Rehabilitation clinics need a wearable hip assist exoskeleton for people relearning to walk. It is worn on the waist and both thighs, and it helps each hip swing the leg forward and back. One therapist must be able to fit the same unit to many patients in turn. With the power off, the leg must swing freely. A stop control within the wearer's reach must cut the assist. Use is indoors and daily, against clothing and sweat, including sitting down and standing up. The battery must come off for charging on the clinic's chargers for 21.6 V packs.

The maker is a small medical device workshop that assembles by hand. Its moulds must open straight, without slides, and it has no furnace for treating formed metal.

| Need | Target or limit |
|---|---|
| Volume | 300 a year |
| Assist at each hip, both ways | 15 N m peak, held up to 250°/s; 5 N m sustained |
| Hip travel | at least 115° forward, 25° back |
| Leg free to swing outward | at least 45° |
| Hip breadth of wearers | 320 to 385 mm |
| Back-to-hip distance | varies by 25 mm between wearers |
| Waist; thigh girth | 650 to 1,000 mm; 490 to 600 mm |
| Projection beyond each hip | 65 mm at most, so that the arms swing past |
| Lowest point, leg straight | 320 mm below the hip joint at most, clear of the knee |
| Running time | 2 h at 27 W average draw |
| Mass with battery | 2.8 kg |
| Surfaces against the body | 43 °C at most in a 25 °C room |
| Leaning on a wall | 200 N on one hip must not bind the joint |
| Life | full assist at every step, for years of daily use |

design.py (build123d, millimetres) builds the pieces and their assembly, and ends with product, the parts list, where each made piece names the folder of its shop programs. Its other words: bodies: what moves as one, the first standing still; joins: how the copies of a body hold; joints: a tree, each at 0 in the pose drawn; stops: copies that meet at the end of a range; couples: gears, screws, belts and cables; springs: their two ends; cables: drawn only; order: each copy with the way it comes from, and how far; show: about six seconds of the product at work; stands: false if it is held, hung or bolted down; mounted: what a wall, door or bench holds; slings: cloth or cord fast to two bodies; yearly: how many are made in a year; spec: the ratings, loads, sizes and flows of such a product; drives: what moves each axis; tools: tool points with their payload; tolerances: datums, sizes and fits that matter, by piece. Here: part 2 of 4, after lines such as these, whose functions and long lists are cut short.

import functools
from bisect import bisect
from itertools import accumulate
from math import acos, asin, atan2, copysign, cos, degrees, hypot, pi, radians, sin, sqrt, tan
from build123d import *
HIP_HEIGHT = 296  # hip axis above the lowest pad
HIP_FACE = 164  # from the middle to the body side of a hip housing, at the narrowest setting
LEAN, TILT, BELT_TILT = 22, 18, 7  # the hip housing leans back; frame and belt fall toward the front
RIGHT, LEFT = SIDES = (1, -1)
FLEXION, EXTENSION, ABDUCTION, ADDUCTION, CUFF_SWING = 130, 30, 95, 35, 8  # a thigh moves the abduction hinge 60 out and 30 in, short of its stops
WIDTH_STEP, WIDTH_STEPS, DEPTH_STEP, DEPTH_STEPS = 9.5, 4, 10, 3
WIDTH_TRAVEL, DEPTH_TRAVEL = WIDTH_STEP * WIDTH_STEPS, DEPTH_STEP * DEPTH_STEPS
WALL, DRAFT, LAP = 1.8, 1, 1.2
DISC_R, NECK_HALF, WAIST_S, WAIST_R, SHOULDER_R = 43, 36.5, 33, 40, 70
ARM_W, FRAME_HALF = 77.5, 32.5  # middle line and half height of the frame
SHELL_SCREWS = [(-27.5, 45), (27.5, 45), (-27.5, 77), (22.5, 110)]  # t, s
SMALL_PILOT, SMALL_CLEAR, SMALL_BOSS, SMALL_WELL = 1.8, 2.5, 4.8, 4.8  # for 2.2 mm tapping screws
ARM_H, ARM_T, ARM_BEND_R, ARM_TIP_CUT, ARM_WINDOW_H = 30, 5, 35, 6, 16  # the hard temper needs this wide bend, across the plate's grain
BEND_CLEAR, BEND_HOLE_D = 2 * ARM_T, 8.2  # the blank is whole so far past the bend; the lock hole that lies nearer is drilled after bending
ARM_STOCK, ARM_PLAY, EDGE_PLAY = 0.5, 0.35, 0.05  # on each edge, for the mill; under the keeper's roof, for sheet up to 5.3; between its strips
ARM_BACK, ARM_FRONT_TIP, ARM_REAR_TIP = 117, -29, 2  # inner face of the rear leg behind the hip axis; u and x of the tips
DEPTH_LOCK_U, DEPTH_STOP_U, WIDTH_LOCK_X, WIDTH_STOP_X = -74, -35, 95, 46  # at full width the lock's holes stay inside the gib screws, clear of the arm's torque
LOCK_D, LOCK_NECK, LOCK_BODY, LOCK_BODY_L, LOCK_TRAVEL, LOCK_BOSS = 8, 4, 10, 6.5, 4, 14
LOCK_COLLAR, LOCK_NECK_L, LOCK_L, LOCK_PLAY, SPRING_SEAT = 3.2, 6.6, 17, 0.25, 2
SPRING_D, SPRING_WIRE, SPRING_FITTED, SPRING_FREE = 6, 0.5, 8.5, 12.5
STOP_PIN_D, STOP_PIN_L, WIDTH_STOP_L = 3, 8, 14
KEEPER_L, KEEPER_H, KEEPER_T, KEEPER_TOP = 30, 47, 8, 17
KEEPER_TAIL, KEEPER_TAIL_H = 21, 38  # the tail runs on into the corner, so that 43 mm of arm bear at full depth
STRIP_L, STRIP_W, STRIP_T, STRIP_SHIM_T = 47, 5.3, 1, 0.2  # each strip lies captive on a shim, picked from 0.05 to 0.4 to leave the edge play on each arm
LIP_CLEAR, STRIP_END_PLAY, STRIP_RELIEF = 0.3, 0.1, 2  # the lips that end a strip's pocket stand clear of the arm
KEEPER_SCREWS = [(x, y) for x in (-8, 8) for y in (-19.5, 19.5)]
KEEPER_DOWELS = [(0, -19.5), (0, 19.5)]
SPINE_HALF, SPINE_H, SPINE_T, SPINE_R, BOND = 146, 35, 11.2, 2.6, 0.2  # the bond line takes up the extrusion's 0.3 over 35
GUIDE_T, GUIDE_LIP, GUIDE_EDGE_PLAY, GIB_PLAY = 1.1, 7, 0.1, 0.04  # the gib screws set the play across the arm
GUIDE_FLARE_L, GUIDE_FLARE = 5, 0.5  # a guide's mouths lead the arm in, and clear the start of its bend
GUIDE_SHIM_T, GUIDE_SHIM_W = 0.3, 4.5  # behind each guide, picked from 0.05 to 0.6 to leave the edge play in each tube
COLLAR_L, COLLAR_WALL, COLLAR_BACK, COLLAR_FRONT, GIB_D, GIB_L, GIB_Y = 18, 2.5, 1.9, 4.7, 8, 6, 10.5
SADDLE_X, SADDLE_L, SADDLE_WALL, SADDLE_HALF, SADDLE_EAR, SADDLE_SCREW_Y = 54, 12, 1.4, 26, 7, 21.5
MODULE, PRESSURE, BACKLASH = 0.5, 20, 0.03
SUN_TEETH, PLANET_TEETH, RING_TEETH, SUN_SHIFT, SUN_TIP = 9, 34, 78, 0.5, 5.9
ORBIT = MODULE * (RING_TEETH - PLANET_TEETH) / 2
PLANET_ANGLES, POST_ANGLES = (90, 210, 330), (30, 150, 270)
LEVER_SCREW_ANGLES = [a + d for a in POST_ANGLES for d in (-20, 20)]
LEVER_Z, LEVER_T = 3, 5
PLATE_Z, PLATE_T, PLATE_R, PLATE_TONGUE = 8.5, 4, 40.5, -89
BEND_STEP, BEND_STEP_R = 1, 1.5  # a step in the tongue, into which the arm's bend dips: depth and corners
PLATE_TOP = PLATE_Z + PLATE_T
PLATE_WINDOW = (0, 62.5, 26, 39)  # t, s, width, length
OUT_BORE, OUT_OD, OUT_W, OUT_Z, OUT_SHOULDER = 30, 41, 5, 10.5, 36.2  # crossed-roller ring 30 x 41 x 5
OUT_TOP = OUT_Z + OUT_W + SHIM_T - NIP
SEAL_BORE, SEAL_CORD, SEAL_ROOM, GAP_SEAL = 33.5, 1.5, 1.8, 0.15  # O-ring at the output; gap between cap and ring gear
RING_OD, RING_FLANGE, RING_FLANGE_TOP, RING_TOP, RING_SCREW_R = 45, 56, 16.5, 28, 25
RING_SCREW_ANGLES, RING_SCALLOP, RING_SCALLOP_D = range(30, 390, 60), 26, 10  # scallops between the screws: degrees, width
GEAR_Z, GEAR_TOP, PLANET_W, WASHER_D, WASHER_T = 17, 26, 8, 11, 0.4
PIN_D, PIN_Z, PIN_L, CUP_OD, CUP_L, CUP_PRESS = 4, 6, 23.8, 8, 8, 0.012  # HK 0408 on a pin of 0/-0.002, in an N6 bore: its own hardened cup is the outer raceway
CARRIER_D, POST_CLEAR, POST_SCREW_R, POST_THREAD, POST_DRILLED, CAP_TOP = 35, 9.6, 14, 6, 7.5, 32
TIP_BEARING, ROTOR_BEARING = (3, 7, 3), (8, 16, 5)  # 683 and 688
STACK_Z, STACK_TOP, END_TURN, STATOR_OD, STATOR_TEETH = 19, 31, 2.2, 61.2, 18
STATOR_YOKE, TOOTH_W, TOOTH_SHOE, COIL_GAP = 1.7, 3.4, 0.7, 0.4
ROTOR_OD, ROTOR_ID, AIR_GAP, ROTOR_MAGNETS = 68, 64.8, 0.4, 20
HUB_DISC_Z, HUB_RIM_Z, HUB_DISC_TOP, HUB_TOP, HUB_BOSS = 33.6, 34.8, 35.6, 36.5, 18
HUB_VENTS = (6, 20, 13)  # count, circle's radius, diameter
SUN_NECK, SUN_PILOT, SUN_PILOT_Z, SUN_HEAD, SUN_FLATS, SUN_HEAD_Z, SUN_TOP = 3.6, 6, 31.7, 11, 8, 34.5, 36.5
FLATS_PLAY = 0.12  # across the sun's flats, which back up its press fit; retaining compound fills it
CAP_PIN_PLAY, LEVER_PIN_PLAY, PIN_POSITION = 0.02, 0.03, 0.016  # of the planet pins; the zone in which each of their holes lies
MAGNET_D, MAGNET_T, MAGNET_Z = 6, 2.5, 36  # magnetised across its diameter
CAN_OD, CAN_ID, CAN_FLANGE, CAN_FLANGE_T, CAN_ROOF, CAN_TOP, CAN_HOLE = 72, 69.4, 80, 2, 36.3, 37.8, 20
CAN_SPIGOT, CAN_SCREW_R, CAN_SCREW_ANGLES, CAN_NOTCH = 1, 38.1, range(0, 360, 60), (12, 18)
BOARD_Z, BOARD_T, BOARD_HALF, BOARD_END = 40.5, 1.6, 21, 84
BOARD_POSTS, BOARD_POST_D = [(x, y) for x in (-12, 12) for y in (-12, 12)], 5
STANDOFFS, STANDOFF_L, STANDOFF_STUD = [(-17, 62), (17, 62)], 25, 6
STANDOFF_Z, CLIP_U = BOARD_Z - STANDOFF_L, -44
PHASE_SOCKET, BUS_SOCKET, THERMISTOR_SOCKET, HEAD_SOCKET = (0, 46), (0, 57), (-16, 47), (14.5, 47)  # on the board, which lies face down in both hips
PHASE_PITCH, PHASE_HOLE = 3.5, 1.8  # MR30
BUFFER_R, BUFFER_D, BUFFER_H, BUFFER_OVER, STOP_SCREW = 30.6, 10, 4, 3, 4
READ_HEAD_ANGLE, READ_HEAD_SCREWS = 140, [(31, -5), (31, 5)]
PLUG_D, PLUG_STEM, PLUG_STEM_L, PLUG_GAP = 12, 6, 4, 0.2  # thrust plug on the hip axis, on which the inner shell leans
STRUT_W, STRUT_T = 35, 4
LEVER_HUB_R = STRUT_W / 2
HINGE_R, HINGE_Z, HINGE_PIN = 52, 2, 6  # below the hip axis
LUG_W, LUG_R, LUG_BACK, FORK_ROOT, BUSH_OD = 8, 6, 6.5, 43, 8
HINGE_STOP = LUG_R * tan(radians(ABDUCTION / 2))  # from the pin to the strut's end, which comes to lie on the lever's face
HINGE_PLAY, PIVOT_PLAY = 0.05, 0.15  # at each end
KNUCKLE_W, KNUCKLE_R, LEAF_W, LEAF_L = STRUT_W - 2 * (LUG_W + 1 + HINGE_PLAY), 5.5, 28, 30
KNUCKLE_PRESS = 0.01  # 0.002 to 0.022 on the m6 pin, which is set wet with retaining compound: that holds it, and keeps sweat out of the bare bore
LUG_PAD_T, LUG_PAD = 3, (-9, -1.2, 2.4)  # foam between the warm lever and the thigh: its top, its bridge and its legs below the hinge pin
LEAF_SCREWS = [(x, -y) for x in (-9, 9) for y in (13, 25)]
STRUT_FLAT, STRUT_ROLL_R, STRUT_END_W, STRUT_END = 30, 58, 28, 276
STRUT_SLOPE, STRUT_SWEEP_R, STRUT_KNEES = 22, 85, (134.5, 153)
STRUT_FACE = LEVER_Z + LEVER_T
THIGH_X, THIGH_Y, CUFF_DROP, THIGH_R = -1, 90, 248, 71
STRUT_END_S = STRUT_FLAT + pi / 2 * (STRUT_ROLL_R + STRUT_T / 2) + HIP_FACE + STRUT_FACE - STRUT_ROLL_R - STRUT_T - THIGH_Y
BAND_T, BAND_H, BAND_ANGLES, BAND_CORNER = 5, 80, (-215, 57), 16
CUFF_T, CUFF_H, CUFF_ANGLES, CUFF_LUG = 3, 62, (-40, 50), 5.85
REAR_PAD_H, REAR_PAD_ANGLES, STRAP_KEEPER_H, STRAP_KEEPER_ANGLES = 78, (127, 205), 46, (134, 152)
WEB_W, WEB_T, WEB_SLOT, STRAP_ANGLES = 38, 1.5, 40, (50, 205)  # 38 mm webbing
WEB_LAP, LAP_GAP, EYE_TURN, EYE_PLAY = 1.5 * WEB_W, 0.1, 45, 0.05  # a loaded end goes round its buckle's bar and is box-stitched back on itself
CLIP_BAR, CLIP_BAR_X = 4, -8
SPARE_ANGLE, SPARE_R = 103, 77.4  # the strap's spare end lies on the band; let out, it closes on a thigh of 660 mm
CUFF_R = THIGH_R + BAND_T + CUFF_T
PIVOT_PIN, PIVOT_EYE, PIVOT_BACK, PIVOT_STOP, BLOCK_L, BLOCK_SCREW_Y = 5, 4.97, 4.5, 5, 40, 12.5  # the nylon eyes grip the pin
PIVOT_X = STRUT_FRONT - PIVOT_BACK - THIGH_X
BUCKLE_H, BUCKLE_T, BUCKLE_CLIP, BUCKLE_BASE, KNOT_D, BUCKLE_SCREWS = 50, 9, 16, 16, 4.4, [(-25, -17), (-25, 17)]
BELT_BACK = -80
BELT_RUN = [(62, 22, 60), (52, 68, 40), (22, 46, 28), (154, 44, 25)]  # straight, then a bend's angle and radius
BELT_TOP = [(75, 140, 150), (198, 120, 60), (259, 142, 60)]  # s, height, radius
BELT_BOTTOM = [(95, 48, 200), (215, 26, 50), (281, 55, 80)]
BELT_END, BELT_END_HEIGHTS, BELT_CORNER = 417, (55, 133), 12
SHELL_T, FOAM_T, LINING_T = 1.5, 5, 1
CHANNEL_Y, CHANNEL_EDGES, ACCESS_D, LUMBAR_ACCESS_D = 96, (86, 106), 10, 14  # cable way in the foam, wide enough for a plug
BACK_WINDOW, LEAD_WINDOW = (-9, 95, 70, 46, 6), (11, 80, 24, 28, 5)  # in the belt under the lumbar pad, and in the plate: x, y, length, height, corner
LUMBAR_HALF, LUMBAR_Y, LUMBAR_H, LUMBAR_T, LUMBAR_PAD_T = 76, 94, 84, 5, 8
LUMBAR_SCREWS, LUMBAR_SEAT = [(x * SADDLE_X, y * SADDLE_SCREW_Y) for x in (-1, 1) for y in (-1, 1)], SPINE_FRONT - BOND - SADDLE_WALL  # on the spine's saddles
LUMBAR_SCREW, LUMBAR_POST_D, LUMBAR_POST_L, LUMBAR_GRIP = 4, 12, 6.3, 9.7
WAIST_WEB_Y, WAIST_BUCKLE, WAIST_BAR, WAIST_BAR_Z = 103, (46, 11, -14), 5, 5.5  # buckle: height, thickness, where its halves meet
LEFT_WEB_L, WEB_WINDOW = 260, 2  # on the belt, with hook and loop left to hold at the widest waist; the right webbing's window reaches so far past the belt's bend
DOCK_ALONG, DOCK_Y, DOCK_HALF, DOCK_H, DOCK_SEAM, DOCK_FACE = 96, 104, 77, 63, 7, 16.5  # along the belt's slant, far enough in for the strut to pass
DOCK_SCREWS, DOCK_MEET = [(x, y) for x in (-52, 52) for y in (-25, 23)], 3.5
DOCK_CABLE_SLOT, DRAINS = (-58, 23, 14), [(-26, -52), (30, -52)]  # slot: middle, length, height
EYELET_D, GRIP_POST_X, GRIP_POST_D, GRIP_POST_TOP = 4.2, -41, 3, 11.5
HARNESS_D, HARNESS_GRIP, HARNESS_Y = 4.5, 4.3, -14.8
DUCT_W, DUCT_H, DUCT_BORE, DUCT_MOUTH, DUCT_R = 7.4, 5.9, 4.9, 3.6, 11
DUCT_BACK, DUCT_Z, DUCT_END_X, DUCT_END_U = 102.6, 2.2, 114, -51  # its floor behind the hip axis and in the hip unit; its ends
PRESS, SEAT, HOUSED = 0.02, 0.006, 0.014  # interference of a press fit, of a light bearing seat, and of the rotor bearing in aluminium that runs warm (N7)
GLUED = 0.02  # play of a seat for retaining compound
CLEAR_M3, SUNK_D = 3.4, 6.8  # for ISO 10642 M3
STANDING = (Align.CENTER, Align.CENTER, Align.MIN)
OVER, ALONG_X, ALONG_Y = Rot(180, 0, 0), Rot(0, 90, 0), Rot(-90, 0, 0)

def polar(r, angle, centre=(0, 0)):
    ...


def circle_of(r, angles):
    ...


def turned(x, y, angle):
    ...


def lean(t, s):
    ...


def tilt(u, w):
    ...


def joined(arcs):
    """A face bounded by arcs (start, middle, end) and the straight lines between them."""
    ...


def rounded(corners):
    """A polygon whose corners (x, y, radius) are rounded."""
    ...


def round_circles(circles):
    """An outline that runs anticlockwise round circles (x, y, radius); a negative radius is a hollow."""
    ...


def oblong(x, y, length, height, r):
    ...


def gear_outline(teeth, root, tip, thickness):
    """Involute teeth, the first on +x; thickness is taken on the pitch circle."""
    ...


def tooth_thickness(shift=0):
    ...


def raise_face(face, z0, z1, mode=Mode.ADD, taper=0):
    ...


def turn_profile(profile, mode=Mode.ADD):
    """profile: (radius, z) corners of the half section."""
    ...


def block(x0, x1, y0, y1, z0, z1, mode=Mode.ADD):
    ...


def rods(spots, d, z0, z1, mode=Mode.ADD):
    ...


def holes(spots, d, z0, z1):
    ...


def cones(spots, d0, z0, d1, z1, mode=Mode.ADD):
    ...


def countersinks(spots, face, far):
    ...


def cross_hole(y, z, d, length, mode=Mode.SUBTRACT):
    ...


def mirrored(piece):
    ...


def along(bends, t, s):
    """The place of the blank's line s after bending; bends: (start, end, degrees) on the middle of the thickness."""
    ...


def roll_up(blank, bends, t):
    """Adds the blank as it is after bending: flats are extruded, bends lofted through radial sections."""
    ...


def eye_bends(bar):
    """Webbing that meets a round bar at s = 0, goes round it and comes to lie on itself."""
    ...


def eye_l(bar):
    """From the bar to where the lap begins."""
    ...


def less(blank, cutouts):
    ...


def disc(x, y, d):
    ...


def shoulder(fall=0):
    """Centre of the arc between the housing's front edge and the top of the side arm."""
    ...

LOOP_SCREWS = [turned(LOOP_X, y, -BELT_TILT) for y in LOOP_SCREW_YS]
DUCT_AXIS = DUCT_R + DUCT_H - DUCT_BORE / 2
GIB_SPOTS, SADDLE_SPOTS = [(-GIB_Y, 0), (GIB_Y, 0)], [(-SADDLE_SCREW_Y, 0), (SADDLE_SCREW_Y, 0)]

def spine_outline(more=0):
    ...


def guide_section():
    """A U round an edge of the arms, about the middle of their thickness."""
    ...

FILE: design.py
def make_width_guide():
    with BuildPart() as part:
        raise_face(rounded([(*p, 0) for p in guide_section()]), -SPINE_HALF, SPINE_HALF)
        slot, floor = (ARM_T + GIB_PLAY) / 2, (ARM_H + GUIDE_EDGE_PLAY) / 2
        for end in (1, -1):
            mouth = [(floor, way * y, end * z) for way in (1, -1) for y, z in [(slot, SPINE_HALF - GUIDE_FLARE_L), (slot + GUIDE_FLARE, SPINE_HALF)][::way]]
            extrude(Face(Wire.make_polygon(mouth)), amount=floor, dir=(-1, 0, 0), mode=Mode.SUBTRACT)
    return part.part


def guide_shim_blank():
    return oblong(0, 0, 2 * SPINE_HALF, GUIDE_SHIM_W, 0.5)


def make_guide_shim():
    with BuildPart() as part:
        raise_face(guide_shim_blank(), 0, GUIDE_SHIM_T)
    return part.part


def collar_outline():
    return oblong(0, (COLLAR_BACK - COLLAR_FRONT) / 2, SPINE_H + 2 * (BOND + COLLAR_WALL), SPINE_T + 2 * BOND + COLLAR_BACK + COLLAR_FRONT, 3)


def make_spine_collar():
    """It stiffens a mouth of the spine, where the arm's torque comes in."""
    with BuildPart() as part:
        raise_face(less(collar_outline(), [spine_outline(BOND)]), -COLLAR_L / 2, COLLAR_L / 2)
        with Locations(ALONG_Y):
            holes(GIB_SPOTS, GIB_D, -SPINE_T - COLLAR_FRONT, 0)
    return part.part


def saddle_outline():
    half = SPINE_T / 2 + BOND + SADDLE_WALL
    return rounded([(way * x, y, r) for way in (1, -1) for x, y, r in [(SADDLE_HALF, -half, 0.5), (SADDLE_HALF, SADDLE_EAR - half, 3), (SPINE_H / 2 + 1, half, 3)][::way]])


def make_spine_saddle():
    with BuildPart() as part:
        raise_face(less(saddle_outline(), [spine_outline(BOND)]), -SADDLE_L / 2, SADDLE_L / 2)
        with Locations(ALONG_Y):
            holes(SADDLE_SPOTS, LUMBAR_SCREW, -SPINE_T, SPINE_T)
    return part.part


# ---------------------------------------------------------------- Side arm and its locks
ARM_REAR_FLAT = HIP_FACE + PLATE_TOP - ARM_BEND_R - WIDTH_LOCK_X  # the blank's origin is the first hole of the width lock
ARM_BENDS = [(ARM_REAR_FLAT, ARM_REAR_FLAT + pi / 2 * (ARM_BEND_R + ARM_T / 2), 90)]


def arm_s(u):
    return ARM_BENDS[0][1] + u + ARM_BACK - ARM_BEND_R


ARM_STOP_PIN, ARM_BEND_HOLE = (along(ARM_BENDS, ARM_T, arm_s(u)) for u in (DEPTH_STOP_U, DEPTH_LOCK_U))


def arm_blank():
    with BuildSketch() as blank:
        rear, front, half, cut = ARM_REAR_TIP - WIDTH_LOCK_X, arm_s(ARM_FRONT_TIP), ARM_H / 2 + ARM_STOCK, ARM_TIP_CUT + ARM_STOCK
        add(rounded([(rear, -half, 2), (front - cut, -half, 2), (front, cut - half, 2), (front, half - cut, 2), (front - cut, half, 2), (rear, half, 2)]))
        add(oblong(WIDTH_STOP_X - WIDTH_TRAVEL / 2 - WIDTH_LOCK_X, 0, WIDTH_TRAVEL + STOP_PIN_D, ARM_WINDOW_H, 3), mode=Mode.SUBTRACT)
        width_row = [-k * WIDTH_STEP for k in range(WIDTH_STEPS + 1)]
        depth_row = [arm_s(DEPTH_LOCK_U + k * DEPTH_STEP) for k in range(1, DEPTH_STEPS + 1)]
        for start, row in ((0, width_row), (ARM_BENDS[0][1] + BEND_CLEAR, depth_row)):
            with Locations(*[(s, 0) for s in row]):
                Circle((LOCK_D + LOCK_PLAY) / 2, mode=Mode.SUBTRACT)
            with Locations(((start + row[-1]) / 2, 0)):
                Rectangle(abs(row[-1] - start), LOCK_NECK + 0.6, mode=Mode.SUBTRACT)
    return blank.sketch.faces()[0]


def make_side_arm():
    with BuildPart() as part:
        roll_up(arm_blank(), ARM_BENDS, ARM_T)
        split(bisect_by=Plane.XZ.offset(ARM_H / 2), keep=Keep.BOTTOM)
        split(bisect_by=Plane.XZ.offset(-ARM_H / 2), keep=Keep.TOP)
        with Locations(ARM_STOP_PIN):
            Cylinder((STOP_PIN_D - PRESS) / 2, ARM_T, align=STANDING, mode=Mode.SUBTRACT)
        with Locations(ARM_BEND_HOLE):
            Cylinder(BEND_HOLE_D / 2, ARM_T, align=STANDING, mode=Mode.SUBTRACT)
    return part.part


LOCK_PIN = [
    (0, -LOCK_L), (LOCK_D / 2 - 0.8, -LOCK_L), (LOCK_D / 2, 0.8 - LOCK_L), (LOCK_D / 2, -LOCK_COLLAR - LOCK_NECK_L), (LOCK_NECK / 2, -LOCK_COLLAR - LOCK_NECK_L),
    (LOCK_NECK / 2, -LOCK_COLLAR), (LOCK_D / 2, -LOCK_COLLAR), (LOCK_D / 2, 0), (LOCK_BODY / 2, 0), (LOCK_BODY / 2, LOCK_BODY_L - 0.4), (LOCK_BODY / 2 - 0.4, LOCK_BODY_L),
    (SPRING_D / 2 + 0.25, LOCK_BODY_L), (SPRING_D / 2 + 0.25, SPRING_SEAT), (0, SPRING_SEAT),
]


def make_lock_pin():
    with BuildPart() as part:
        turn_profile(LOCK_PIN)
    return part.part


def make_lock_spring():
    with BuildPart() as part:
        Cylinder(SPRING_D / 2, SPRING_FITTED, align=STANDING)
        holes([(0, 0)], SPRING_D - 2 * SPRING_WIRE, 0, SPRING_FITTED)
    return part.part


STRIP_Y = (ARM_H + EDGE_PLAY + STRIP_T) / 2
KEEPER_CHANNEL, POCKET_Y, POCKET_L = ARM_H + 2 * LIP_CLEAR, STRIP_Y + STRIP_T / 2 + STRIP_SHIM_T, STRIP_L + 2 * STRIP_END_PLAY
POCKET_ENDS = [(way * (POCKET_L - STRIP_RELIEF) - KEEPER_TAIL) / 2 for way in (-1, 1)]  # centres of the corner reliefs


def keeper_outline():
    return rounded([(x, way * y, r) for way in (1, -1) for x, y, r in [(KEEPER_L / 2, KEEPER_H / 2, 3), (-KEEPER_L / 2, KEEPER_H / 2, 10), (-KEEPER_L / 2 - KEEPER_TAIL, KEEPER_TAIL_H / 2, 1)][::way]])


def strip_blank():
    return oblong(0, 0, STRIP_L, STRIP_W, 0)


def make_strip(t):
    with BuildPart() as part:
        raise_face(strip_blank(), 0, t)
    return part.part


def make_slide_keeper():
    with BuildPart() as part:
        raise_face(keeper_outline(), 0, KEEPER_T)
        rods([(0, 0)], LOCK_BOSS, KEEPER_T, KEEPER_TOP)
        block(-KEEPER_L - KEEPER_TAIL, KEEPER_L, -KEEPER_CHANNEL / 2, KEEPER_CHANNEL / 2, 0, ARM_T + ARM_PLAY, Mode.SUBTRACT)
        raise_face(oblong(-KEEPER_TAIL / 2, 0, POCKET_L, 2 * POCKET_Y, 0), 0, ARM_T + ARM_PLAY, Mode.SUBTRACT)
        holes([(x, way * POCKET_Y) for x in POCKET_ENDS for way in (1, -1)], STRIP_RELIEF, 0, ARM_T + ARM_PLAY)
        holes([(0, 0)], LOCK_BODY + 0.12, 0, ARM_T + LOCK_BODY_L + LOCK_TRAVEL)
        cones([(0, 0)], LOCK_BODY + 0.72, ARM_T + ARM_PLAY, LOCK_BODY + 0.12, ARM_T + ARM_PLAY + 0.3, Mode.SUBTRACT)
        holes(KEEPER_SCREWS, 3, 0, KEEPER_T)
        holes(KEEPER_DOWELS, STOP_PIN_D + 0.02, 0, KEEPER_T)
    return part.part


# ---------------------------------------------------------------- Hip drive; the pieces keep the z of the hip unit
BUFFER_ASIDE = degrees(asin((STRUT_W + BUFFER_D) / 2 / BUFFER_R)) + BUFFER_OVER
BUFFERS = circle_of(BUFFER_R, (FLEXION - 90 + BUFFER_ASIDE, -EXTENSION - 90 - BUFFER_ASIDE))
RING_SUNK, KEEPER_SUNK = [lean(*p) for p in circle_of(RING_SCREW_R, RING_SCREW_ANGLES)], [tilt(DEPTH_LOCK_U + x, ARM_W + y) for x, y in KEEPER_SCREWS]
CAN_TAPPED, HEAD_TAPPED = [lean(*p) for p in circle_of(CAN_SCREW_R, CAN_SCREW_ANGLES)], [turned(*p, READ_HEAD_ANGLE) for p in READ_HEAD_SCREWS]
PLATE_M3 = [lean(*p) for p in STANDOFFS] + LOOP_SCREWS
PLATE_DOWELS = [tilt(DEPTH_LOCK_U + x, ARM_W + y) for x, y in KEEPER_DOWELS]
GROOVE_ID, GROOVE_Z = CAN_OD - 6, PLATE_TOP - CAN_SPIGOT - 0.1
PLATE_SHELL_HOLES = [lean(*p) for p in SHELL_SCREWS]


def carrier_blank():
    inset = DISC_R - PLATE_R
    with BuildSketch() as blank:
        add(round_circles([
            (0, 0, PLATE_R),
            (*lean(NECK_HALF + WAIST_R, WAIST_S + 1), -WAIST_R - inset - 0.5),
            (*shoulder(), SHOULDER_R - inset - 0.5),
            (*tilt(PLATE_TONGUE + 3, ARM_W + FRAME_HALF - inset - 4), 3),
            (*tilt(PLATE_TONGUE + 3, ARM_W - KEEPER_H / 2 + 6.5), 3),
            (*lean(-NECK_HALF - WAIST_R, WAIST_S + 1), -WAIST_R - inset - 0.5),
        ]))
        add(Rot(0, 0, LEAN) * oblong(*PLATE_WINDOW, 7), mode=Mode.SUBTRACT)
        with Locations(tilt(DEPTH_LOCK_U, ARM_W)):
            Circle(LOCK_D / 2 + 0.3, mode=Mode.SUBTRACT)
    return blank.sketch.faces()[0]


def depth_stop_slot():
    return Rot(0, 0, -TILT) * oblong(DEPTH_STOP_U - DEPTH_TRAVEL / 2, ARM_W, DEPTH_TRAVEL + STOP_PIN_D, STOP_PIN_D + 0.6, 1.4)


def bend_step():
    """It runs out past the tongue's end."""
    rear, front = PLATE_TONGUE - BEND_STEP_R, ARM_BEND_R - ARM_BACK + BEND_STEP_R
    return Rot(0, 0, -TILT) * oblong((rear + front) / 2, ARM_W, front - rear, KEEPER_CHANNEL, BEND_STEP_R)


@functools.cache
def make_right_carrier():
    with BuildPart() as part:
        raise_face(carrier_blank(), PLATE_Z, PLATE_TOP)
        turn_profile([(0, PLATE_Z), (OUT_SHOULDER / 2 + 0.4, PLATE_Z), (OUT_SHOULDER / 2, PLATE_Z + 0.4), (OUT_SHOULDER / 2, OUT_Z), ((OUT_OD - SEAT) / 2, OUT_Z), ((OUT_OD - SEAT) / 2, PLATE_TOP - 0.3), (OUT_OD / 2 + 0.3, PLATE_TOP), (0, PLATE_TOP)], Mode.SUBTRACT)
        turn_profile([(GROOVE_ID / 2, GROOVE_Z), (CAN_OD / 2, GROOVE_Z), (CAN_OD / 2, PLATE_TOP - 0.3), (CAN_OD / 2 + 0.3, PLATE_TOP), (GROOVE_ID / 2, PLATE_TOP)], Mode.SUBTRACT)
        raise_face(depth_stop_slot(), PLATE_Z, PLATE_TOP, Mode.SUBTRACT)
        raise_face(bend_step(), PLATE_TOP - BEND_STEP, PLATE_TOP, Mode.SUBTRACT)
        countersinks(RING_SUNK + KEEPER_SUNK, PLATE_Z, PLATE_TOP)
        for spots, d in ((CAN_TAPPED + HEAD_TAPPED, 2), (PLATE_M3, 3), (BUFFERS, STOP_SCREW), (PLATE_DOWELS, STOP_PIN_D - PRESS), (PLATE_SHELL_HOLES, SMALL_CLEAR)):
            holes(spots, d, PLATE_Z, PLATE_TOP)
    return part.part


def make_left_carrier():
    return mirrored(make_right_carrier())


RING_TIP = MODULE * (RING_TEETH / 2 - 1)
RING_GEAR = [
    (OUT_OD / 2 + 0.3, PLATE_TOP), (RING_FLANGE / 2, PLATE_TOP), (RING_FLANGE / 2, RING_FLANGE_TOP), (RING_OD / 2 + 0.7, RING_FLANGE_TOP), (RING_OD / 2 + 0.7, STACK_Z), (RING_OD / 2, STACK_Z),
    (RING_OD / 2, RING_TOP - 0.5), (RING_OD / 2 - 0.5, RING_TOP), (OUT_OD / 2, RING_TOP), (OUT_OD / 2, GEAR_TOP - 0.3), (RING_TIP, GEAR_TOP - 0.3), (RING_TIP, OUT_TOP), (OUT_OD / 2, OUT_TOP), (OUT_OD / 2, PLATE_TOP + 0.3),
]
RING_SCALLOP_R = (RING_OD + RING_SCALLOP_D) / 2 + 0.8
RING_SCALLOPS = [circle_of(RING_SCALLOP_R, [a + 30 + way * RING_SCALLOP / 2 for way in (-1, 0, 1)]) for a in RING_SCREW_ANGLES]


def ring_gaps():
    return gear_outline(RING_TEETH, RING_TIP - 0.1, MODULE * (RING_TEETH / 2 + 1.25), tooth_thickness() + 2 * BACKLASH)


def make_ring_gear():
    with BuildPart() as part:
        turn_profile(RING_GEAR)
        raise_face(ring_gaps(), OUT_TOP, GEAR_TOP, Mode.SUBTRACT)
        holes(circle_of(RING_SCREW_R, RING_SCREW_ANGLES), 3, PLATE_TOP, RING_FLANGE_TOP)
        with BuildSketch(Plane.XY.offset(PLATE_TOP)):
            for arc in RING_SCALLOPS:
                SlotArc(Edge.make_three_point_arc(*arc), RING_SCALLOP_D)
        extrude(amount=RING_FLANGE_TOP - PLATE_TOP, mode=Mode.SUBTRACT)
    return part.part

PLANET_TIP = MODULE * (PLANET_TEETH / 2 + 1)
CUP_SEAT_R = (CUP_OD - CUP_PRESS) / 2
PLANET = [(CUP_SEAT_R + 0.3, 0), (PLANET_TIP, 0), (PLANET_TIP, PLANET_W), (CUP_SEAT_R + 0.3, PLANET_W), (CUP_SEAT_R, PLANET_W - 0.3), (CUP_SEAT_R, 0.3)]


def make_planet():
    with BuildPart() as part:
        raise_face(gear_outline(PLANET_TEETH, MODULE * (PLANET_TEETH / 2 - 1.25), PLANET_TIP, tooth_thickness()), 0, PLANET_W)
        turn_profile([(0, 0), PLANET[0], PLANET[5], PLANET[4], PLANET[3], (0, PLANET_W)], Mode.SUBTRACT)
    return part.part


SUN_Z, SUN_TEETH_Z = GEAR_Z - TIP_BEARING[2], GEAR_Z + 0.3
SUN_SHAFT = [
    (0, SUN_Z), (TIP_BEARING[0] / 2 - 0.3, SUN_Z), ((TIP_BEARING[0] - GLUED) / 2, SUN_Z + 0.3), ((TIP_BEARING[0] - GLUED) / 2, SUN_TEETH_Z), (SUN_TIP / 2, SUN_TEETH_Z), (SUN_TIP / 2, GEAR_TOP - 0.3), (SUN_NECK / 2, GEAR_TOP - 0.3),
    (SUN_NECK / 2, SUN_PILOT_Z), ((SUN_PILOT + PRESS) / 2, SUN_PILOT_Z), ((SUN_PILOT + PRESS) / 2, SUN_HEAD_Z), (SUN_HEAD / 2, SUN_HEAD_Z), (SUN_HEAD / 2, SUN_TOP), (MAGNET_D / 2 + 0.05, SUN_TOP), (MAGNET_D / 2 + 0.05, MAGNET_Z), (0, MAGNET_Z),
]


def make_sun_shaft():
    with BuildPart() as part:
        turn_profile(SUN_SHAFT)
        holes([(0, 0)], SUN_TIP + 1, SUN_TEETH_Z, GEAR_TOP - 0.3)
        raise_face(gear_outline(SUN_TEETH, MODULE * (SUN_TEETH / 2 - 1.25 + SUN_SHIFT), SUN_TIP / 2, tooth_thickness(SUN_SHIFT)), SUN_TEETH_Z, GEAR_TOP - 0.3)
        for way in (1, -1):
            block(-SUN_HEAD, SUN_HEAD, way * SUN_FLATS / 2, way * SUN_HEAD, SUN_HEAD_Z, SUN_TOP, Mode.SUBTRACT)
    return part.part


PLANET_CARRIER = [
    (2.8, PLATE_Z), (OUT_BORE / 2 - 0.4, PLATE_Z), ((OUT_BORE + SEAT) / 2, PLATE_Z + 0.4), ((OUT_BORE + SEAT) / 2, OUT_TOP), (CARRIER_D / 2, OUT_TOP), (CARRIER_D / 2, GEAR_TOP),
    (9.5, GEAR_TOP), (9.5, GEAR_Z), (TIP_BEARING[1] / 2 + 0.3, GEAR_Z), ((TIP_BEARING[1] - SEAT) / 2, GEAR_Z - 0.3), ((TIP_BEARING[1] - SEAT) / 2, SUN_Z), (2.8, SUN_Z),
]


def make_planet_carrier():
    with BuildPart() as part:
        turn_profile(PLANET_CARRIER)
        holes(circle_of(ORBIT, PLANET_ANGLES), 2 * POST_CLEAR, GEAR_Z, GEAR_TOP)
        holes(circle_of(ORBIT, PLANET_ANGLES), PIN_D - PRESS, PLATE_Z, GEAR_Z)
        holes(circle_of(ORBIT, LEVER_SCREW_ANGLES), 3, PLATE_Z, GEAR_Z)
        holes(circle_of(POST_SCREW_R, POST_ANGLES), 2.5, GEAR_TOP - POST_THREAD, GEAR_TOP)
        holes(circle_of(POST_SCREW_R, POST_ANGLES), 2.05, GEAR_TOP - POST_DRILLED, GEAR_TOP)
    return part.part


ROTOR_BEARING_Z, CAP_SCREW_SEAT = CAP_TOP - ROTOR_BEARING[2], CAP_TOP - 2.7
CAP_FLANGE = OUT_OD - 2 * GAP_SEAL  # it runs in the ring gear's mouth and keeps the grease out of the motor
CARRIER_CAP = [
    (7, GEAR_TOP), (CAP_FLANGE / 2, GEAR_TOP), (CAP_FLANGE / 2, RING_TOP), (CARRIER_D / 2, RING_TOP), (CARRIER_D / 2, CAP_TOP - 0.3), (CARRIER_D / 2 - 0.3, CAP_TOP),
    (ROTOR_BEARING[1] / 2 + 0.3, CAP_TOP), ((ROTOR_BEARING[1] - HOUSED) / 2, CAP_TOP - 0.3), ((ROTOR_BEARING[1] - HOUSED) / 2, ROTOR_BEARING_Z), (7, ROTOR_BEARING_Z),
]


def make_carrier_cap():
    with BuildPart() as part:
        turn_profile(CARRIER_CAP)
        holes(circle_of(ORBIT, PLANET_ANGLES), PIN_D + CAP_PIN_PLAY, GEAR_TOP, CAP_TOP)
        holes(circle_of(POST_SCREW_R, POST_ANGLES), 2.8, GEAR_TOP, CAP_TOP)
        holes(circle_of(POST_SCREW_R, POST_ANGLES), 5, CAP_SCREW_SEAT, CAP_TOP)
    return part.part


ROTOR_HUB = [
    (SUN_PILOT / 2, ROTOR_BEARING_Z), (ROTOR_BEARING[0] / 2 - 0.3, ROTOR_BEARING_Z), ((ROTOR_BEARING[0] - GLUED) / 2, ROTOR_BEARING_Z + 0.3), ((ROTOR_BEARING[0] - GLUED) / 2, CAP_TOP), (5.2, CAP_TOP), (5.2, CAP_TOP + 0.6), (HUB_BOSS / 2, CAP_TOP + 0.6),
    (HUB_BOSS / 2 + 1, HUB_DISC_Z), (ROTOR_ID / 2 - 0.32, HUB_DISC_Z), (ROTOR_ID / 2 - 0.02, HUB_DISC_Z + 0.3), (ROTOR_ID / 2 - 0.02, HUB_RIM_Z), (ROTOR_OD / 2, HUB_RIM_Z), (ROTOR_OD / 2, HUB_DISC_TOP),
    (HUB_BOSS / 2, HUB_DISC_TOP), (HUB_BOSS / 2, HUB_TOP), (SUN_PILOT / 2, HUB_TOP),
]
HUB_VENT_SPOTS = circle_of(HUB_VENTS[1], [360 * k / HUB_VENTS[0] for k in range(HUB_VENTS[0])])


def hub_pocket():
    return oblong(0, 0, SUN_HEAD + 2, SUN_FLATS + FLATS_PLAY, 2)


def make_rotor_hub():
    with BuildPart() as part:
        turn_profile(ROTOR_HUB)
        raise_face(hub_pocket(), SUN_HEAD_Z, HUB_TOP, Mode.SUBTRACT)
        holes(HUB_VENT_SPOTS, HUB_VENTS[2], HUB_DISC_Z, HUB_DISC_TOP)
    return part.part


CAN_FLANGE_TOP = PLATE_TOP + CAN_FLANGE_T
DRIVE_HOUSING = [
    (CAN_ID / 2, PLATE_TOP - CAN_SPIGOT), (CAN_OD / 2 - 0.33, PLATE_TOP - CAN_SPIGOT), (CAN_OD / 2 - 0.03, PLATE_TOP - CAN_SPIGOT + 0.3), (CAN_OD / 2 - 0.03, PLATE_TOP), (CAN_FLANGE / 2, PLATE_TOP), (CAN_FLANGE / 2, CAN_FLANGE_TOP),
    (CAN_OD / 2, CAN_FLANGE_TOP), (CAN_OD / 2, CAN_TOP - 1.4), (CAN_OD / 2 - 1.4, CAN_TOP), (BOARD_HALF, CAN_TOP), (BOARD_HALF, BOARD_Z), (CAN_HOLE / 2, BOARD_Z), (CAN_HOLE / 2, CAN_ROOF), (CAN_ID / 2 - 0.5, CAN_ROOF), (CAN_ID / 2, CAN_ROOF - 0.5),
]


def make_drive_housing():
    with BuildPart() as part:
        turn_profile(DRIVE_HOUSING)
        holes([(0, 0)], CAN_OD, CAN_TOP, BOARD_Z)
        rods(BOARD_POSTS, BOARD_POST_D, CAN_TOP, BOARD_Z)
        holes(BOARD_POSTS, 2, CAN_ROOF, BOARD_Z)
        holes(circle_of(CAN_SCREW_R, CAN_SCREW_ANGLES), 2.2, PLATE_TOP, CAN_FLANGE_TOP)
        block(-CAN_NOTCH[0] / 2, CAN_NOTCH[0] / 2, CAN_ID / 2 - 2, CAN_FLANGE, 0, CAN_NOTCH[1], Mode.SUBTRACT)
    return part.part


def make_stator():
    tooth_root, tooth_tip = RING_OD / 2 + STATOR_YOKE, STATOR_OD / 2
    with BuildPart() as part:
        with BuildSketch(Plane.XY.offset(STACK_Z)):
            Circle(tooth_tip)
            Circle(tooth_tip - TOOTH_SHOE, mode=Mode.SUBTRACT)
            with PolarLocations(tooth_tip, STATOR_TEETH, 180 / STATOR_TEETH):
                Rectangle(4, 2.4, mode=Mode.SUBTRACT)
            with PolarLocations((tooth_root + tooth_tip) / 2 - 0.4, STATOR_TEETH):
                Rectangle(tooth_tip - tooth_root, TOOTH_W)
            Circle(tooth_root)
            Circle(RING_OD / 2 + 0.02, mode=Mode.SUBTRACT)
        extrude(amount=STACK_TOP - STACK_Z)
        cones([(0, 0)], RING_OD + 0.64, STACK_Z, RING_OD + 0.04, STACK_Z + 0.3, Mode.SUBTRACT)
        coil = [Plane.YZ.offset(r) * oblong(0, (STACK_Z + STACK_TOP) / 2, 2 * r * tan(pi / STATOR_TEETH) - COIL_GAP, STACK_TOP - STACK_Z + 2 * END_TURN, 3) for r in (tooth_root + 0.2, tooth_tip - TOOTH_SHOE - 0.6)]
        with PolarLocations(0, STATOR_TEETH):
            add(Solid.make_loft([end.outer_wire() for end in coil], ruled=True))
    return part.part


def make_rotor_ring():
    with BuildPart() as part:
        rods([(0, 0)], ROTOR_OD, STACK_Z - 0.5, HUB_RIM_Z)
        holes([(0, 0)], ROTOR_ID, STACK_Z - 0.5, HUB_RIM_Z)
        cones([(0, 0)], ROTOR_ID, HUB_RIM_Z - 0.3, ROTOR_ID + 0.6, HUB_RIM_Z, Mode.SUBTRACT)
        with BuildSketch(Plane.XY.offset(STACK_Z)):
            with PolarLocations(ROTOR_ID / 2 - 1, ROTOR_MAGNETS):
                Rectangle(3, 8)
            Circle(STATOR_OD / 2 + AIR_GAP, mode=Mode.SUBTRACT)
        extrude(amount=STACK_TOP - STACK_Z)
    return part.part


def make_output_bearing(inner):
    middle, way = (OUT_BORE + OUT_OD) / 4, -1 if inner else 1
    seat, race = (OUT_BORE if inner else OUT_OD) / 2, middle + way * 0.03
    with BuildPart() as part:
        turn_profile([(seat - way * 0.3, 0), (seat, 0.3), (seat, OUT_W - 0.3), (seat - way * 0.3, OUT_W), (middle + way * 0.4, OUT_W), (race, OUT_W / 2 + 1), (race + 1, OUT_W / 2), (race, OUT_W / 2 - 1), (middle + way * 0.4, 0)])
    return part.part


def driver_board_outline():
    return round_circles([(0, 0, BOARD_HALF), (BOARD_HALF - 7, BOARD_END - 7, 7), (7 - BOARD_HALF, BOARD_END - 7, 7)])


def make_driver_board():
    with BuildPart() as part:
        raise_face(driver_board_outline(), 0, BOARD_T)
        holes(BOARD_POSTS, 2.2, 0, BOARD_T)
        holes(STANDOFFS, 3.2, 0, BOARD_T)
        holes([(PHASE_SOCKET[0] + k * PHASE_PITCH, PHASE_SOCKET[1]) for k in (-1, 0, 1)], PHASE_HOLE, 0, BOARD_T)
        holes([(BUS_SOCKET[0] + way * 9, BUS_SOCKET[1] + 2) for way in (1, -1)], 1.3, 0, BOARD_T)  # pegs of Micro-Fit 43650
    return part.part


def make_connector(length, width, socket, plug, latch=1.2):
    with BuildPart() as part:
        block(-length / 2, length / 2, -width / 2, width / 2, 0, socket)
        block(0.4 - length / 2, length / 2 - 0.4, 0.3 - width / 2, width / 2 - 0.3, socket, socket + plug)
        block(-1.5, 1.5, 0, width / 2 + latch, socket - 2, socket + plug - 1)
    return part.part


def make_standoff():
    with BuildPart() as part:
        with BuildSketch():
            RegularPolygon(2.5, 6, major_radius=False)
        extrude(amount=STANDOFF_L)
        rods([(0, 0)], 3, -STANDOFF_STUD, 0)
        holes([(0, 0)], 3, STANDOFF_L - 7, STANDOFF_L)
    return part.part


def make_harness_clip():
    """A bridge under the two standoffs. Under the plate it grips the harness in line with the duct, by one fork in a right hip and by the other in a left."""
    (reach, row), (t, s), cable_z = STANDOFFS[1], turned(CLIP_U, ARM_W + HARNESS_Y, -LEAN - TILT), DUCT_Z + DUCT_AXIS - DUCT_R
    with BuildPart() as part:
        block(-reach, reach, row - 0.5, row + 3.5, PLATE_TOP, STANDOFF_Z)
        rods(STANDOFFS, 7.5, PLATE_TOP, STANDOFF_Z)
        block(-t, t, row + 0.5, row + 3.5, PLATE_Z, PLATE_TOP)
        block(-t, t, row + 3.5, s, PLATE_Z, PLATE_TOP - 0.4)
        with Locations(*[Pos(side * t, s) * Rot(0, 0, -side * (LEAN + TILT)) for side in SIDES]):
            block(-1.5, 1.5, -HARNESS_D / 2 - 1.8, HARNESS_D / 2 + 1.8, DUCT_Z, PLATE_TOP - 0.4)
            cross_hole(0, cable_z, HARNESS_GRIP, 3)
            block(-1.5, 1.5, -DUCT_MOUTH / 2, DUCT_MOUTH / 2, DUCT_Z, cable_z, Mode.SUBTRACT)
        holes(STANDOFFS, CLEAR_M3, PLATE_TOP, STANDOFF_Z)
    return part.part


def make_read_head():
    with BuildPart() as part:
        block(LEVER_HUB_R + 1.8, 28, -7, 7, LEVER_Z + 0.5, PLATE_Z)
        block(28, 33.5, -8, 8, PLATE_Z - 2, PLATE_Z)
        holes(READ_HEAD_SCREWS, 2.2, PLATE_Z - 2, PLATE_Z)
    return part.part


def make_angle_scale():
    span = FLEXION + EXTENSION + 14
    with BuildPart() as part:
        with BuildSketch(Plane.XZ.rotated((0, 0, 90 - span / 2))):
            with Locations((LEVER_HUB_R + 0.02, LEVER_Z + 0.2)):
                Rectangle(1.3, LEVER_T - 0.4, align=Align.MIN)
        revolve(axis=Axis.Z, revolution_arc=span)
    return part.part


# ---------------------------------------------------------------- Lever, strut and cuff
LUG_CORNER = Vector((HINGE_STOP - LUG_R * sin(radians(ADDUCTION))) / cos(radians(ADDUCTION)), -LUG_R)
LUG_FLAT = 2 * degrees(atan2(LUG_CORNER.X, LUG_R)) - 90  # where the flat from that corner meets the round


def lug_profile():
    """A lug of the lever from the side, about the hinge pin: x down the leg, y outward. Its inner corner stops the leaf."""
    return joined([(LUG_CORNER, None, LUG_CORNER), tuple(circle_of(LUG_R, (LUG_FLAT, (LUG_FLAT + 90) / 2, 90))), *((p, None, p) for p in ((-LUG_BACK, LUG_R), (-LUG_BACK, -LUG_R)))])


LEVER_RIM, LEVER_PILOT = OUT_BORE + 3.6, OUT_BORE + 0.05


def fork_gap():
    return oblong(0, -FORK_ROOT - 11, STRUT_W - 2 * LUG_W, 22, 3)


def lever_outline():
    with BuildSketch() as plan:
        Circle(LEVER_HUB_R)
        Rectangle(STRUT_W, HINGE_R + HINGE_STOP, align=(Align.CENTER, Align.MAX))
    return plan.sketch.faces()[0]


def make_hip_lever():
    side_view = Plane((0, -HINGE_R, HINGE_Z), x_dir=(0, -1, 0), z_dir=(-1, 0, 0))
    with BuildPart() as part:
        extrude(side_view * lug_profile(), amount=STRUT_W, both=True)
        block(-STRUT_W, STRUT_W, LUG_BACK - HINGE_R, STRUT_W, LEVER_Z, STRUT_FACE)
        raise_face(lever_outline(), -10, 10, Mode.INTERSECT)
        raise_face(fork_gap(), -10, 10, Mode.SUBTRACT)
        rods([(0, 0)], STRUT_W, STRUT_FACE, OUT_Z - SEAL_ROOM)
        rods([(0, 0)], LEVER_RIM, OUT_Z - SEAL_ROOM, OUT_Z)
        holes([(0, 0)], PLUG_STEM, LEVER_Z, PLATE_Z)
        holes([(0, 0)], LEVER_PILOT, PLATE_Z, OUT_Z)
        countersinks(circle_of(ORBIT, LEVER_SCREW_ANGLES), LEVER_Z, PLATE_Z)
        holes(circle_of(ORBIT, PLANET_ANGLES), PIN_D + LEVER_PIN_PLAY, LEVER_Z, PLATE_Z)
        cross_hole(-HINGE_R, HINGE_Z, BUSH_OD, STRUT_W)
    return part.part


def lug_pad_corners():
    """About the hinge pin. The leaf swings in between its legs."""
    (top, bridge, leg), half = LUG_PAD, STRUT_W / 2
    return [(way * x, -y, 1) for way in (1, -1) for x, y in [(half, top), (half, leg), (half - LUG_W, leg), (half - LUG_W, bridge)][::way]]


def make_lug_pad():
    with BuildPart() as part:
        raise_face(rounded(lug_pad_corners()), 0, LUG_PAD_T)
    return part.part


THRUST_PLUG = [
    (0, WALL + PLUG_GAP), (PLUG_D / 2, WALL + PLUG_GAP), (PLUG_D / 2, LEVER_Z), (PLUG_STEM / 2 + 0.04, LEVER_Z),
    (PLUG_STEM / 2 + 0.04, LEVER_Z + PLUG_STEM_L - 0.5), (PLUG_STEM / 2 - 0.3, LEVER_Z + PLUG_STEM_L), (0, LEVER_Z + PLUG_STEM_L),
]


def make_thrust_plug():
    with BuildPart() as part:
        turn_profile(THRUST_PLUG)
    return part.part


LEAF_FACE = STRUT_FACE - STRUT_T - HINGE_Z  # where the strut lies; the leaf's origin is the hinge pin
LEAF_RELIEFS = [(way * (KNUCKLE_W / 2 + 1.5), -HINGE_STOP) for way in (1, -1)]


def leaf_outline(corner=0):
    return rounded([(way * x, y, r) for way in (1, -1) for x, y, r in [(LEAF_W / 2, -LEAF_L, 4), (LEAF_W / 2, -HINGE_STOP, 0), (KNUCKLE_W / 2, -HINGE_STOP, corner), (KNUCKLE_W / 2, KNUCKLE_R, 0)][::way]])


def make_hinge_leaf():
    with BuildPart() as part:
        cross_hole(0, 0, 2 * KNUCKLE_R, KNUCKLE_W, Mode.ADD)
        block(-KNUCKLE_W / 2, KNUCKLE_W / 2, -HINGE_STOP, 0, -KNUCKLE_R, KNUCKLE_R)
        raise_face(leaf_outline().intersect(oblong(0, -LEAF_L, 2 * LEAF_W, 2 * LEAF_L, 0)).faces()[0], -KNUCKLE_R, LEAF_FACE)
        holes(LEAF_RELIEFS, 3, -KNUCKLE_R, LEAF_FACE)
        holes(LEAF_SCREWS, 3, -KNUCKLE_R, LEAF_FACE)
        cross_hole(0, 0, HINGE_PIN - KNUCKLE_PRESS, KNUCKLE_W)
    return part.part


def make_hinge_bush():
    with BuildPart() as part:
        bore, outside = (HINGE_PIN - PRESS) / 2, (BUSH_OD + 2 * PRESS) / 2
        turn_profile([(bore, -1), (6, -1), (6, 0), (outside, 0), (outside, 6.5), (outside - 0.3, 7), (bore, 7)])
    return part.part


STRUT_BENDS = [(STRUT_FLAT, STRUT_FLAT + pi / 2 * (STRUT_ROLL_R + STRUT_T / 2), 90)]
STRUT_TOP_SCREWS = [(x, y - HINGE_R) for x, y in LEAF_SCREWS]
STRUT_END_SCREWS = [(0, way * BLOCK_SCREW_Y - CUFF_DROP) for way in (1, -1)]


def strut_blank():
    half, top, slope = STRUT_W / 2, -HINGE_R - HINGE_STOP, tan(radians(STRUT_SLOPE))
    near, far = STRUT_END_S - STRUT_END_W / 2, STRUT_END_S + STRUT_END_W / 2
    return rounded([
        (-half, top, 0.5), (-half, -STRUT_KNEES[1], STRUT_SWEEP_R), (near, -STRUT_KNEES[1] - slope * (near + half), 15), (near, -STRUT_END, 7),
        (far, -STRUT_END, 7), (far, -STRUT_KNEES[0] - slope * (far - half), 35), (half, -STRUT_KNEES[0], STRUT_SWEEP_R), (half, top, 0.5),
    ])


@functools.cache
def make_left_strut():
    with BuildPart() as part:
        roll_up(strut_blank(), STRUT_BENDS, STRUT_T)
        countersinks(STRUT_TOP_SCREWS, 0, STRUT_T)
        with Locations(along(STRUT_BENDS, STRUT_T, STRUT_END_S)):
            countersinks(STRUT_END_SCREWS, 0, STRUT_T)
    return part.part


def make_right_strut():
    return mirrored(make_left_strut())


def block_profile():
    """The cuff block from the side, about the pivot pin: x forward, y up. Its two slopes stop the cuff."""
    on_slope = lambda y: (abs(y) * sin(radians(CUFF_SWING)) - PIVOT_STOP) / cos(radians(CUFF_SWING))
    return rounded([(x, way * y, r) for way in (1, -1) for x, y, r in [(PIVOT_BACK, BLOCK_L / 2, 0), (on_slope(BLOCK_L / 2), BLOCK_L / 2, 2), (on_slope(2.4), 2.4, 0)][::way]])


def make_cuff_block():
    with BuildPart() as part:
        raise_face(block_profile(), -STRUT_END_W / 2, STRUT_END_W / 2)
        holes([(0, 0)], PIVOT_PIN - PRESS, -STRUT_END_W / 2, STRUT_END_W / 2)
        for way in (1, -1):
            cross_hole(way * BLOCK_SCREW_Y, 0, 3, 20)
    return part.part


def sleeve(inner, t, height, angles, corner, mode=Mode.ADD):
    """Part of a ring about z, with rounded corners."""
    with BuildPart(mode=Mode.PRIVATE) as ring:
        with BuildSketch(Plane.XZ.rotated((0, 0, angles[0]))):
            with Locations((inner + t / 2, 0)):
                Rectangle(t, height)
        revolve(axis=Axis.Z, revolution_arc=angles[1] - angles[0])
        if corner:
            fillet(ring.edges().filter_by(lambda e: abs(e.length - t) < 1e-6), corner)
    add(ring.part, mode=mode)


STRAP_END = Plane((*polar(CUFF_R, STRAP_ANGLES[0]), 0), x_dir=(*polar(1, STRAP_ANGLES[0] + 90), 0), z_dir=(*polar(1, STRAP_ANGLES[0]), 0)).location  # x along the strap, z away from the thigh


def make_cuff_plate():
    gap = STRUT_END_W / 2 + PIVOT_PLAY
    with BuildPart() as part:
        block(CUFF_R - 6, PIVOT_X - PIVOT_STOP, -gap - CUFF_LUG, gap + CUFF_LUG, -BLOCK_L / 2, BLOCK_L / 2)
        with BuildSketch(Plane.XZ.offset(gap), Plane.XZ.offset(-gap - CUFF_LUG)):
            add(round_circles([(PIVOT_X, 0, 6.5), (CUFF_R - 5, 12, 2), (CUFF_R - 5, -12, 2)]))
            with Locations((PIVOT_X, 0)):
                Circle(PIVOT_EYE / 2, mode=Mode.SUBTRACT)
        extrude(amount=CUFF_LUG)
        with Locations(STRAP_END):
            block(-BUCKLE_CLIP - BUCKLE_BASE, -6, -BUCKLE_H / 2, BUCKLE_H / 2, -10, 0)
        holes([(0, 0)], 2 * CUFF_R - CUFF_T, -CUFF_H, CUFF_H)
        sleeve(CUFF_R - CUFF_T, CUFF_T, CUFF_H, CUFF_ANGLES, 10)
        with Locations(STRAP_END):
            holes(BUCKLE_SCREWS, SMALL_PILOT, -5.8, 0)
    return part.part


def make_thigh_band():
    with BuildPart() as part:
        sleeve(THIGH_R, BAND_T, BAND_H, BAND_ANGLES, BAND_CORNER)
    return part.part


def make_rear_pad():
    with BuildPart() as part:
        sleeve(CUFF_R - CUFF_T, CUFF_T, REAR_PAD_H, REAR_PAD_ANGLES, BAND_CORNER)
    return part.part


def make_strap_keeper():
    with BuildPart() as part:
        sleeve(CUFF_R, WEB_T + 2.5, STRAP_KEEPER_H, STRAP_KEEPER_ANGLES, 4)
        holes([(0, 0)], 2 * (CUFF_R + WEB_T + 0.3), -WEB_W / 2 - 0.5, WEB_W / 2 + 0.5)
    return part.part


STRAP_ARC = radians(STRAP_ANGLES[1] - STRAP_ANGLES[0]) * (CUFF_R + WEB_T / 2)
STRAP_RETURN = eye_bends(CLIP_BAR)[-1][1] - 2 * CLIP_BAR_X - eye_l(CLIP_BAR)  # from here the sewn lap follows the cuff
STRAP_BENDS = [
    (0, STRAP_ARC, STRAP_ANGLES[1] - STRAP_ANGLES[0]), (STRAP_ARC + 2, STRAP_ARC + 2 + radians(SPARE_ANGLE) * SPARE_R, SPARE_ANGLE),
    *((CLIP_BAR_X - end, CLIP_BAR_X - start, -angle) for start, end, angle in eye_bends(CLIP_BAR)),
    (-STRAP_RETURN - WEB_LAP, -STRAP_RETURN, -degrees(WEB_LAP / (CUFF_R + 1.5 * WEB_T + LAP_GAP))),
]
STRAP = [(x, way * WEB_W / 2, 0) for way in (-1, 1) for x in (STRAP_BENDS[1][1], STRAP_BENDS[-1][0])[::way]]


def make_thigh_strap():
    with BuildPart() as part:
        roll_up(rounded(STRAP), STRAP_BENDS, WEB_T)
    return part.part


def webbing_bar(x, z, d, way):
    """Opens a buckle's end toward way, and puts a round bar across it."""
    block(x - way * (d / 2 + WEB_T + 1), x + way * 20, -WEB_SLOT / 2, WEB_SLOT / 2, 0, 20, Mode.SUBTRACT)
    with Locations(Pos(x, 0, z) * ALONG_Y):
        Cylinder(d / 2, WEB_SLOT + 1)


def make_buckle_clip():
    with BuildPart() as part:
        raise_face(oblong(-BUCKLE_CLIP / 2, 0, BUCKLE_CLIP, BUCKLE_H - 2, 3), 0, BUCKLE_T - 2)
        chamfer(part.edges().group_by(Axis.Z)[-1], 1)
        webbing_bar(CLIP_BAR_X, WEB_T + EYE_PLAY + CLIP_BAR / 2, CLIP_BAR, 1)
        block(-BUCKLE_CLIP - 10, -BUCKLE_CLIP, -11, 11, 2, 5)
    return part.part


PULL = Pos(3.2 - BUCKLE_CLIP - BUCKLE_BASE, 0, 5.5) * Rot(0, -STRAP_ANGLES[0], 0)


def make_buckle_base():
    with BuildPart() as part:
        raise_face(oblong(-BUCKLE_CLIP - BUCKLE_BASE / 2, 0, BUCKLE_BASE, BUCKLE_H, 3), 0, BUCKLE_T)
        chamfer(part.edges().group_by(Axis.Z)[-1], 1.2)
        block(-BUCKLE_CLIP - 10, -BUCKLE_CLIP, -11, 11, 2, 5, Mode.SUBTRACT)
        holes(BUCKLE_SCREWS, SMALL_CLEAR, 0, BUCKLE_T)
        holes(BUCKLE_SCREWS, SMALL_WELL, 1.6, BUCKLE_T)
        with Locations(PULL):
            holes([(0, 0)], 3, 0, BUCKLE_T)
            Sphere(KNOT_D / 2 + 0.05, mode=Mode.SUBTRACT)
    return part.part


def make_pull_loop():
    with BuildPart() as part:
        Sphere(KNOT_D / 2)
        rods([(0, 0)], 2.9, 0, 20)
        with Locations(Pos(0, 0, 26.5) * Rot(0, 90, 0)):
            Torus(7, 1.1)
    return part.part


# ---------------------------------------------------------------- Belt: x toward the wearer's left, y up, z toward the body
def belt_half(depth):
    """Bends (start, end, degrees) from the middle of the back, on the line that lies depth under the outer face."""
    bends, s = [], 0
    for straight, angle, r in BELT_RUN:
        bends.append((s + straight, s := s + straight + radians(angle) * (r - depth), angle))
    return bends


BELT_FRONT = along(belt_half(0), 0, belt_half(0)[-1][1]).position  # where the front's straight begins


def belt_bends(depth, t, front=False):
    """The bends of a layer whose outer face lies at depth, from the middle of the back or of the front."""
    half = belt_half(depth + t / 2)
    if front:
        half = [(half[-1][1] + BELT_FRONT.X - b, half[-1][1] + BELT_FRONT.X - a, angle) for a, b, angle in half]
    return half + [(-b, -a, angle) for a, b, angle in half]


def belt_s(s, depth):
    """The outer face's station s on the line at depth."""
    return copysign(abs(s) - sum(depth * radians(angle) * min(max((abs(s) - a) / (b - a), 0), 1) for a, b, angle in belt_half(0)), s)


DOCK_S = -belt_half(0)[2][1] - DOCK_ALONG
PELVIS = Pos(0, 0, HIP_HEIGHT)
BELT = PELVIS * Rot(0, BELT_TILT, 0) * Plane((BELT_BACK, 0, 0), x_dir=(0, 1, 0), z_dir=(1, 0, 0)).location
BELT_CLOSURE = BELT * Pos(0, 0, BELT_FRONT.Z) * Rot(0, 180, 0)
FRAME = PELVIS * Rot(0, TILT, 0) * Plane((0, 0, ARM_W), x_dir=(0, -1, 0), z_dir=(-1, 0, 0)).location
FRAME_IN_BELT = BELT.inverse() * FRAME
DOCK = BELT * along(belt_bends(0, 0), 0, DOCK_S) * Pos(0, DOCK_Y, 0) * Rot(0, 180, 0)

def belt_blank(layer):
    """layer: 0 the shell, 1 the foam, 2 the lining."""
    depth = (SHELL_T / 2, SHELL_T + FOAM_T / 2, SHELL_T + FOAM_T + LINING_T / 2)[layer]
    half = [*BELT_BOTTOM, *((BELT_END, y, BELT_CORNER) for y in BELT_END_HEIGHTS), *BELT_TOP[::-1]]
    blank = rounded([(way * belt_s(s, depth), y, r) for way in (1, -1) for s, y, r in half[::way]])
    dock = belt_s(DOCK_S, depth)
    seats = [(FRAME_IN_BELT * Pos(x, y, LUMBAR_SEAT)).position for x, y in LUMBAR_SCREWS]
    cutouts = [oblong(*BACK_WINDOW), *(disc(p.X, p.Y + (p.Z - depth) * tan(radians(TILT - BELT_TILT)), LUMBAR_ACCESS_D) for p in seats)]
    cutouts += [disc(dock - x, DOCK_Y + y, ACCESS_D if layer else EYELET_D + 0.3) for x, y in DOCK_SCREWS]
    if layer == 0:
        cutouts.append(oblong(dock - DOCK_CABLE_SLOT[0] + 5, CHANNEL_Y, *DOCK_CABLE_SLOT[1:], 5))
    if layer < 2:  # behind the dock the right webbing passes through the shell, and its lap lies in a window of the foam
        near, far = (belt_s(-s, depth) for s in (belt_half(0)[-1][1] + WEB_WINDOW, belt_half(0)[-1][0] - WEB_WINDOW - layer * (WEB_LAP + 1)))
        cutouts.append(oblong((near + far) / 2, WAIST_WEB_Y, far - near, WEB_SLOT, 1))
    return less(blank, cutouts)


def foam_blank(strip):
    """The foam is cut away above the cable way's floor; a strip fills it again above the cables."""
    start, end = belt_s(DOCK_S, SHELL_T + FOAM_T / 2) - DOCK_CABLE_SLOT[0] - 6, BACK_WINDOW[0] - 15
    over = lambda y: oblong((start + end) / 2, y + 50, end - start, 100, 0)
    return belt_blank(1).intersect(over(CHANNEL_EDGES[1])).faces()[0] if strip else less(belt_blank(1), [over(CHANNEL_EDGES[0])])


BELT_LAYERS = [(0, SHELL_T), (SHELL_T, FOAM_T), (SHELL_T + FOAM_T, LINING_T)]  # depth, thickness
BELT_T = SHELL_T + FOAM_T + LINING_T


def make_belt_layer(layer, strip=False):
    with BuildPart() as part:
        roll_up(foam_blank(strip) if layer == 1 else belt_blank(layer), belt_bends(*BELT_LAYERS[layer]), BELT_LAYERS[layer][1])
    return part.part


LUMBAR_PAD = [(way * x, LUMBAR_Y + y, r) for way in (1, -1) for x, y, r in [(15, -LUMBAR_H / 2, 40), (LUMBAR_HALF, 14 - LUMBAR_H / 2, 0), (LUMBAR_HALF, LUMBAR_H / 2 - 14, 0), (15, LUMBAR_H / 2, 40)][::way]]


def make_lumbar_pad():
    with BuildPart() as part:
        roll_up(rounded(LUMBAR_PAD), belt_bends(BELT_T, LUMBAR_PAD_T), LUMBAR_PAD_T)
    return part.part
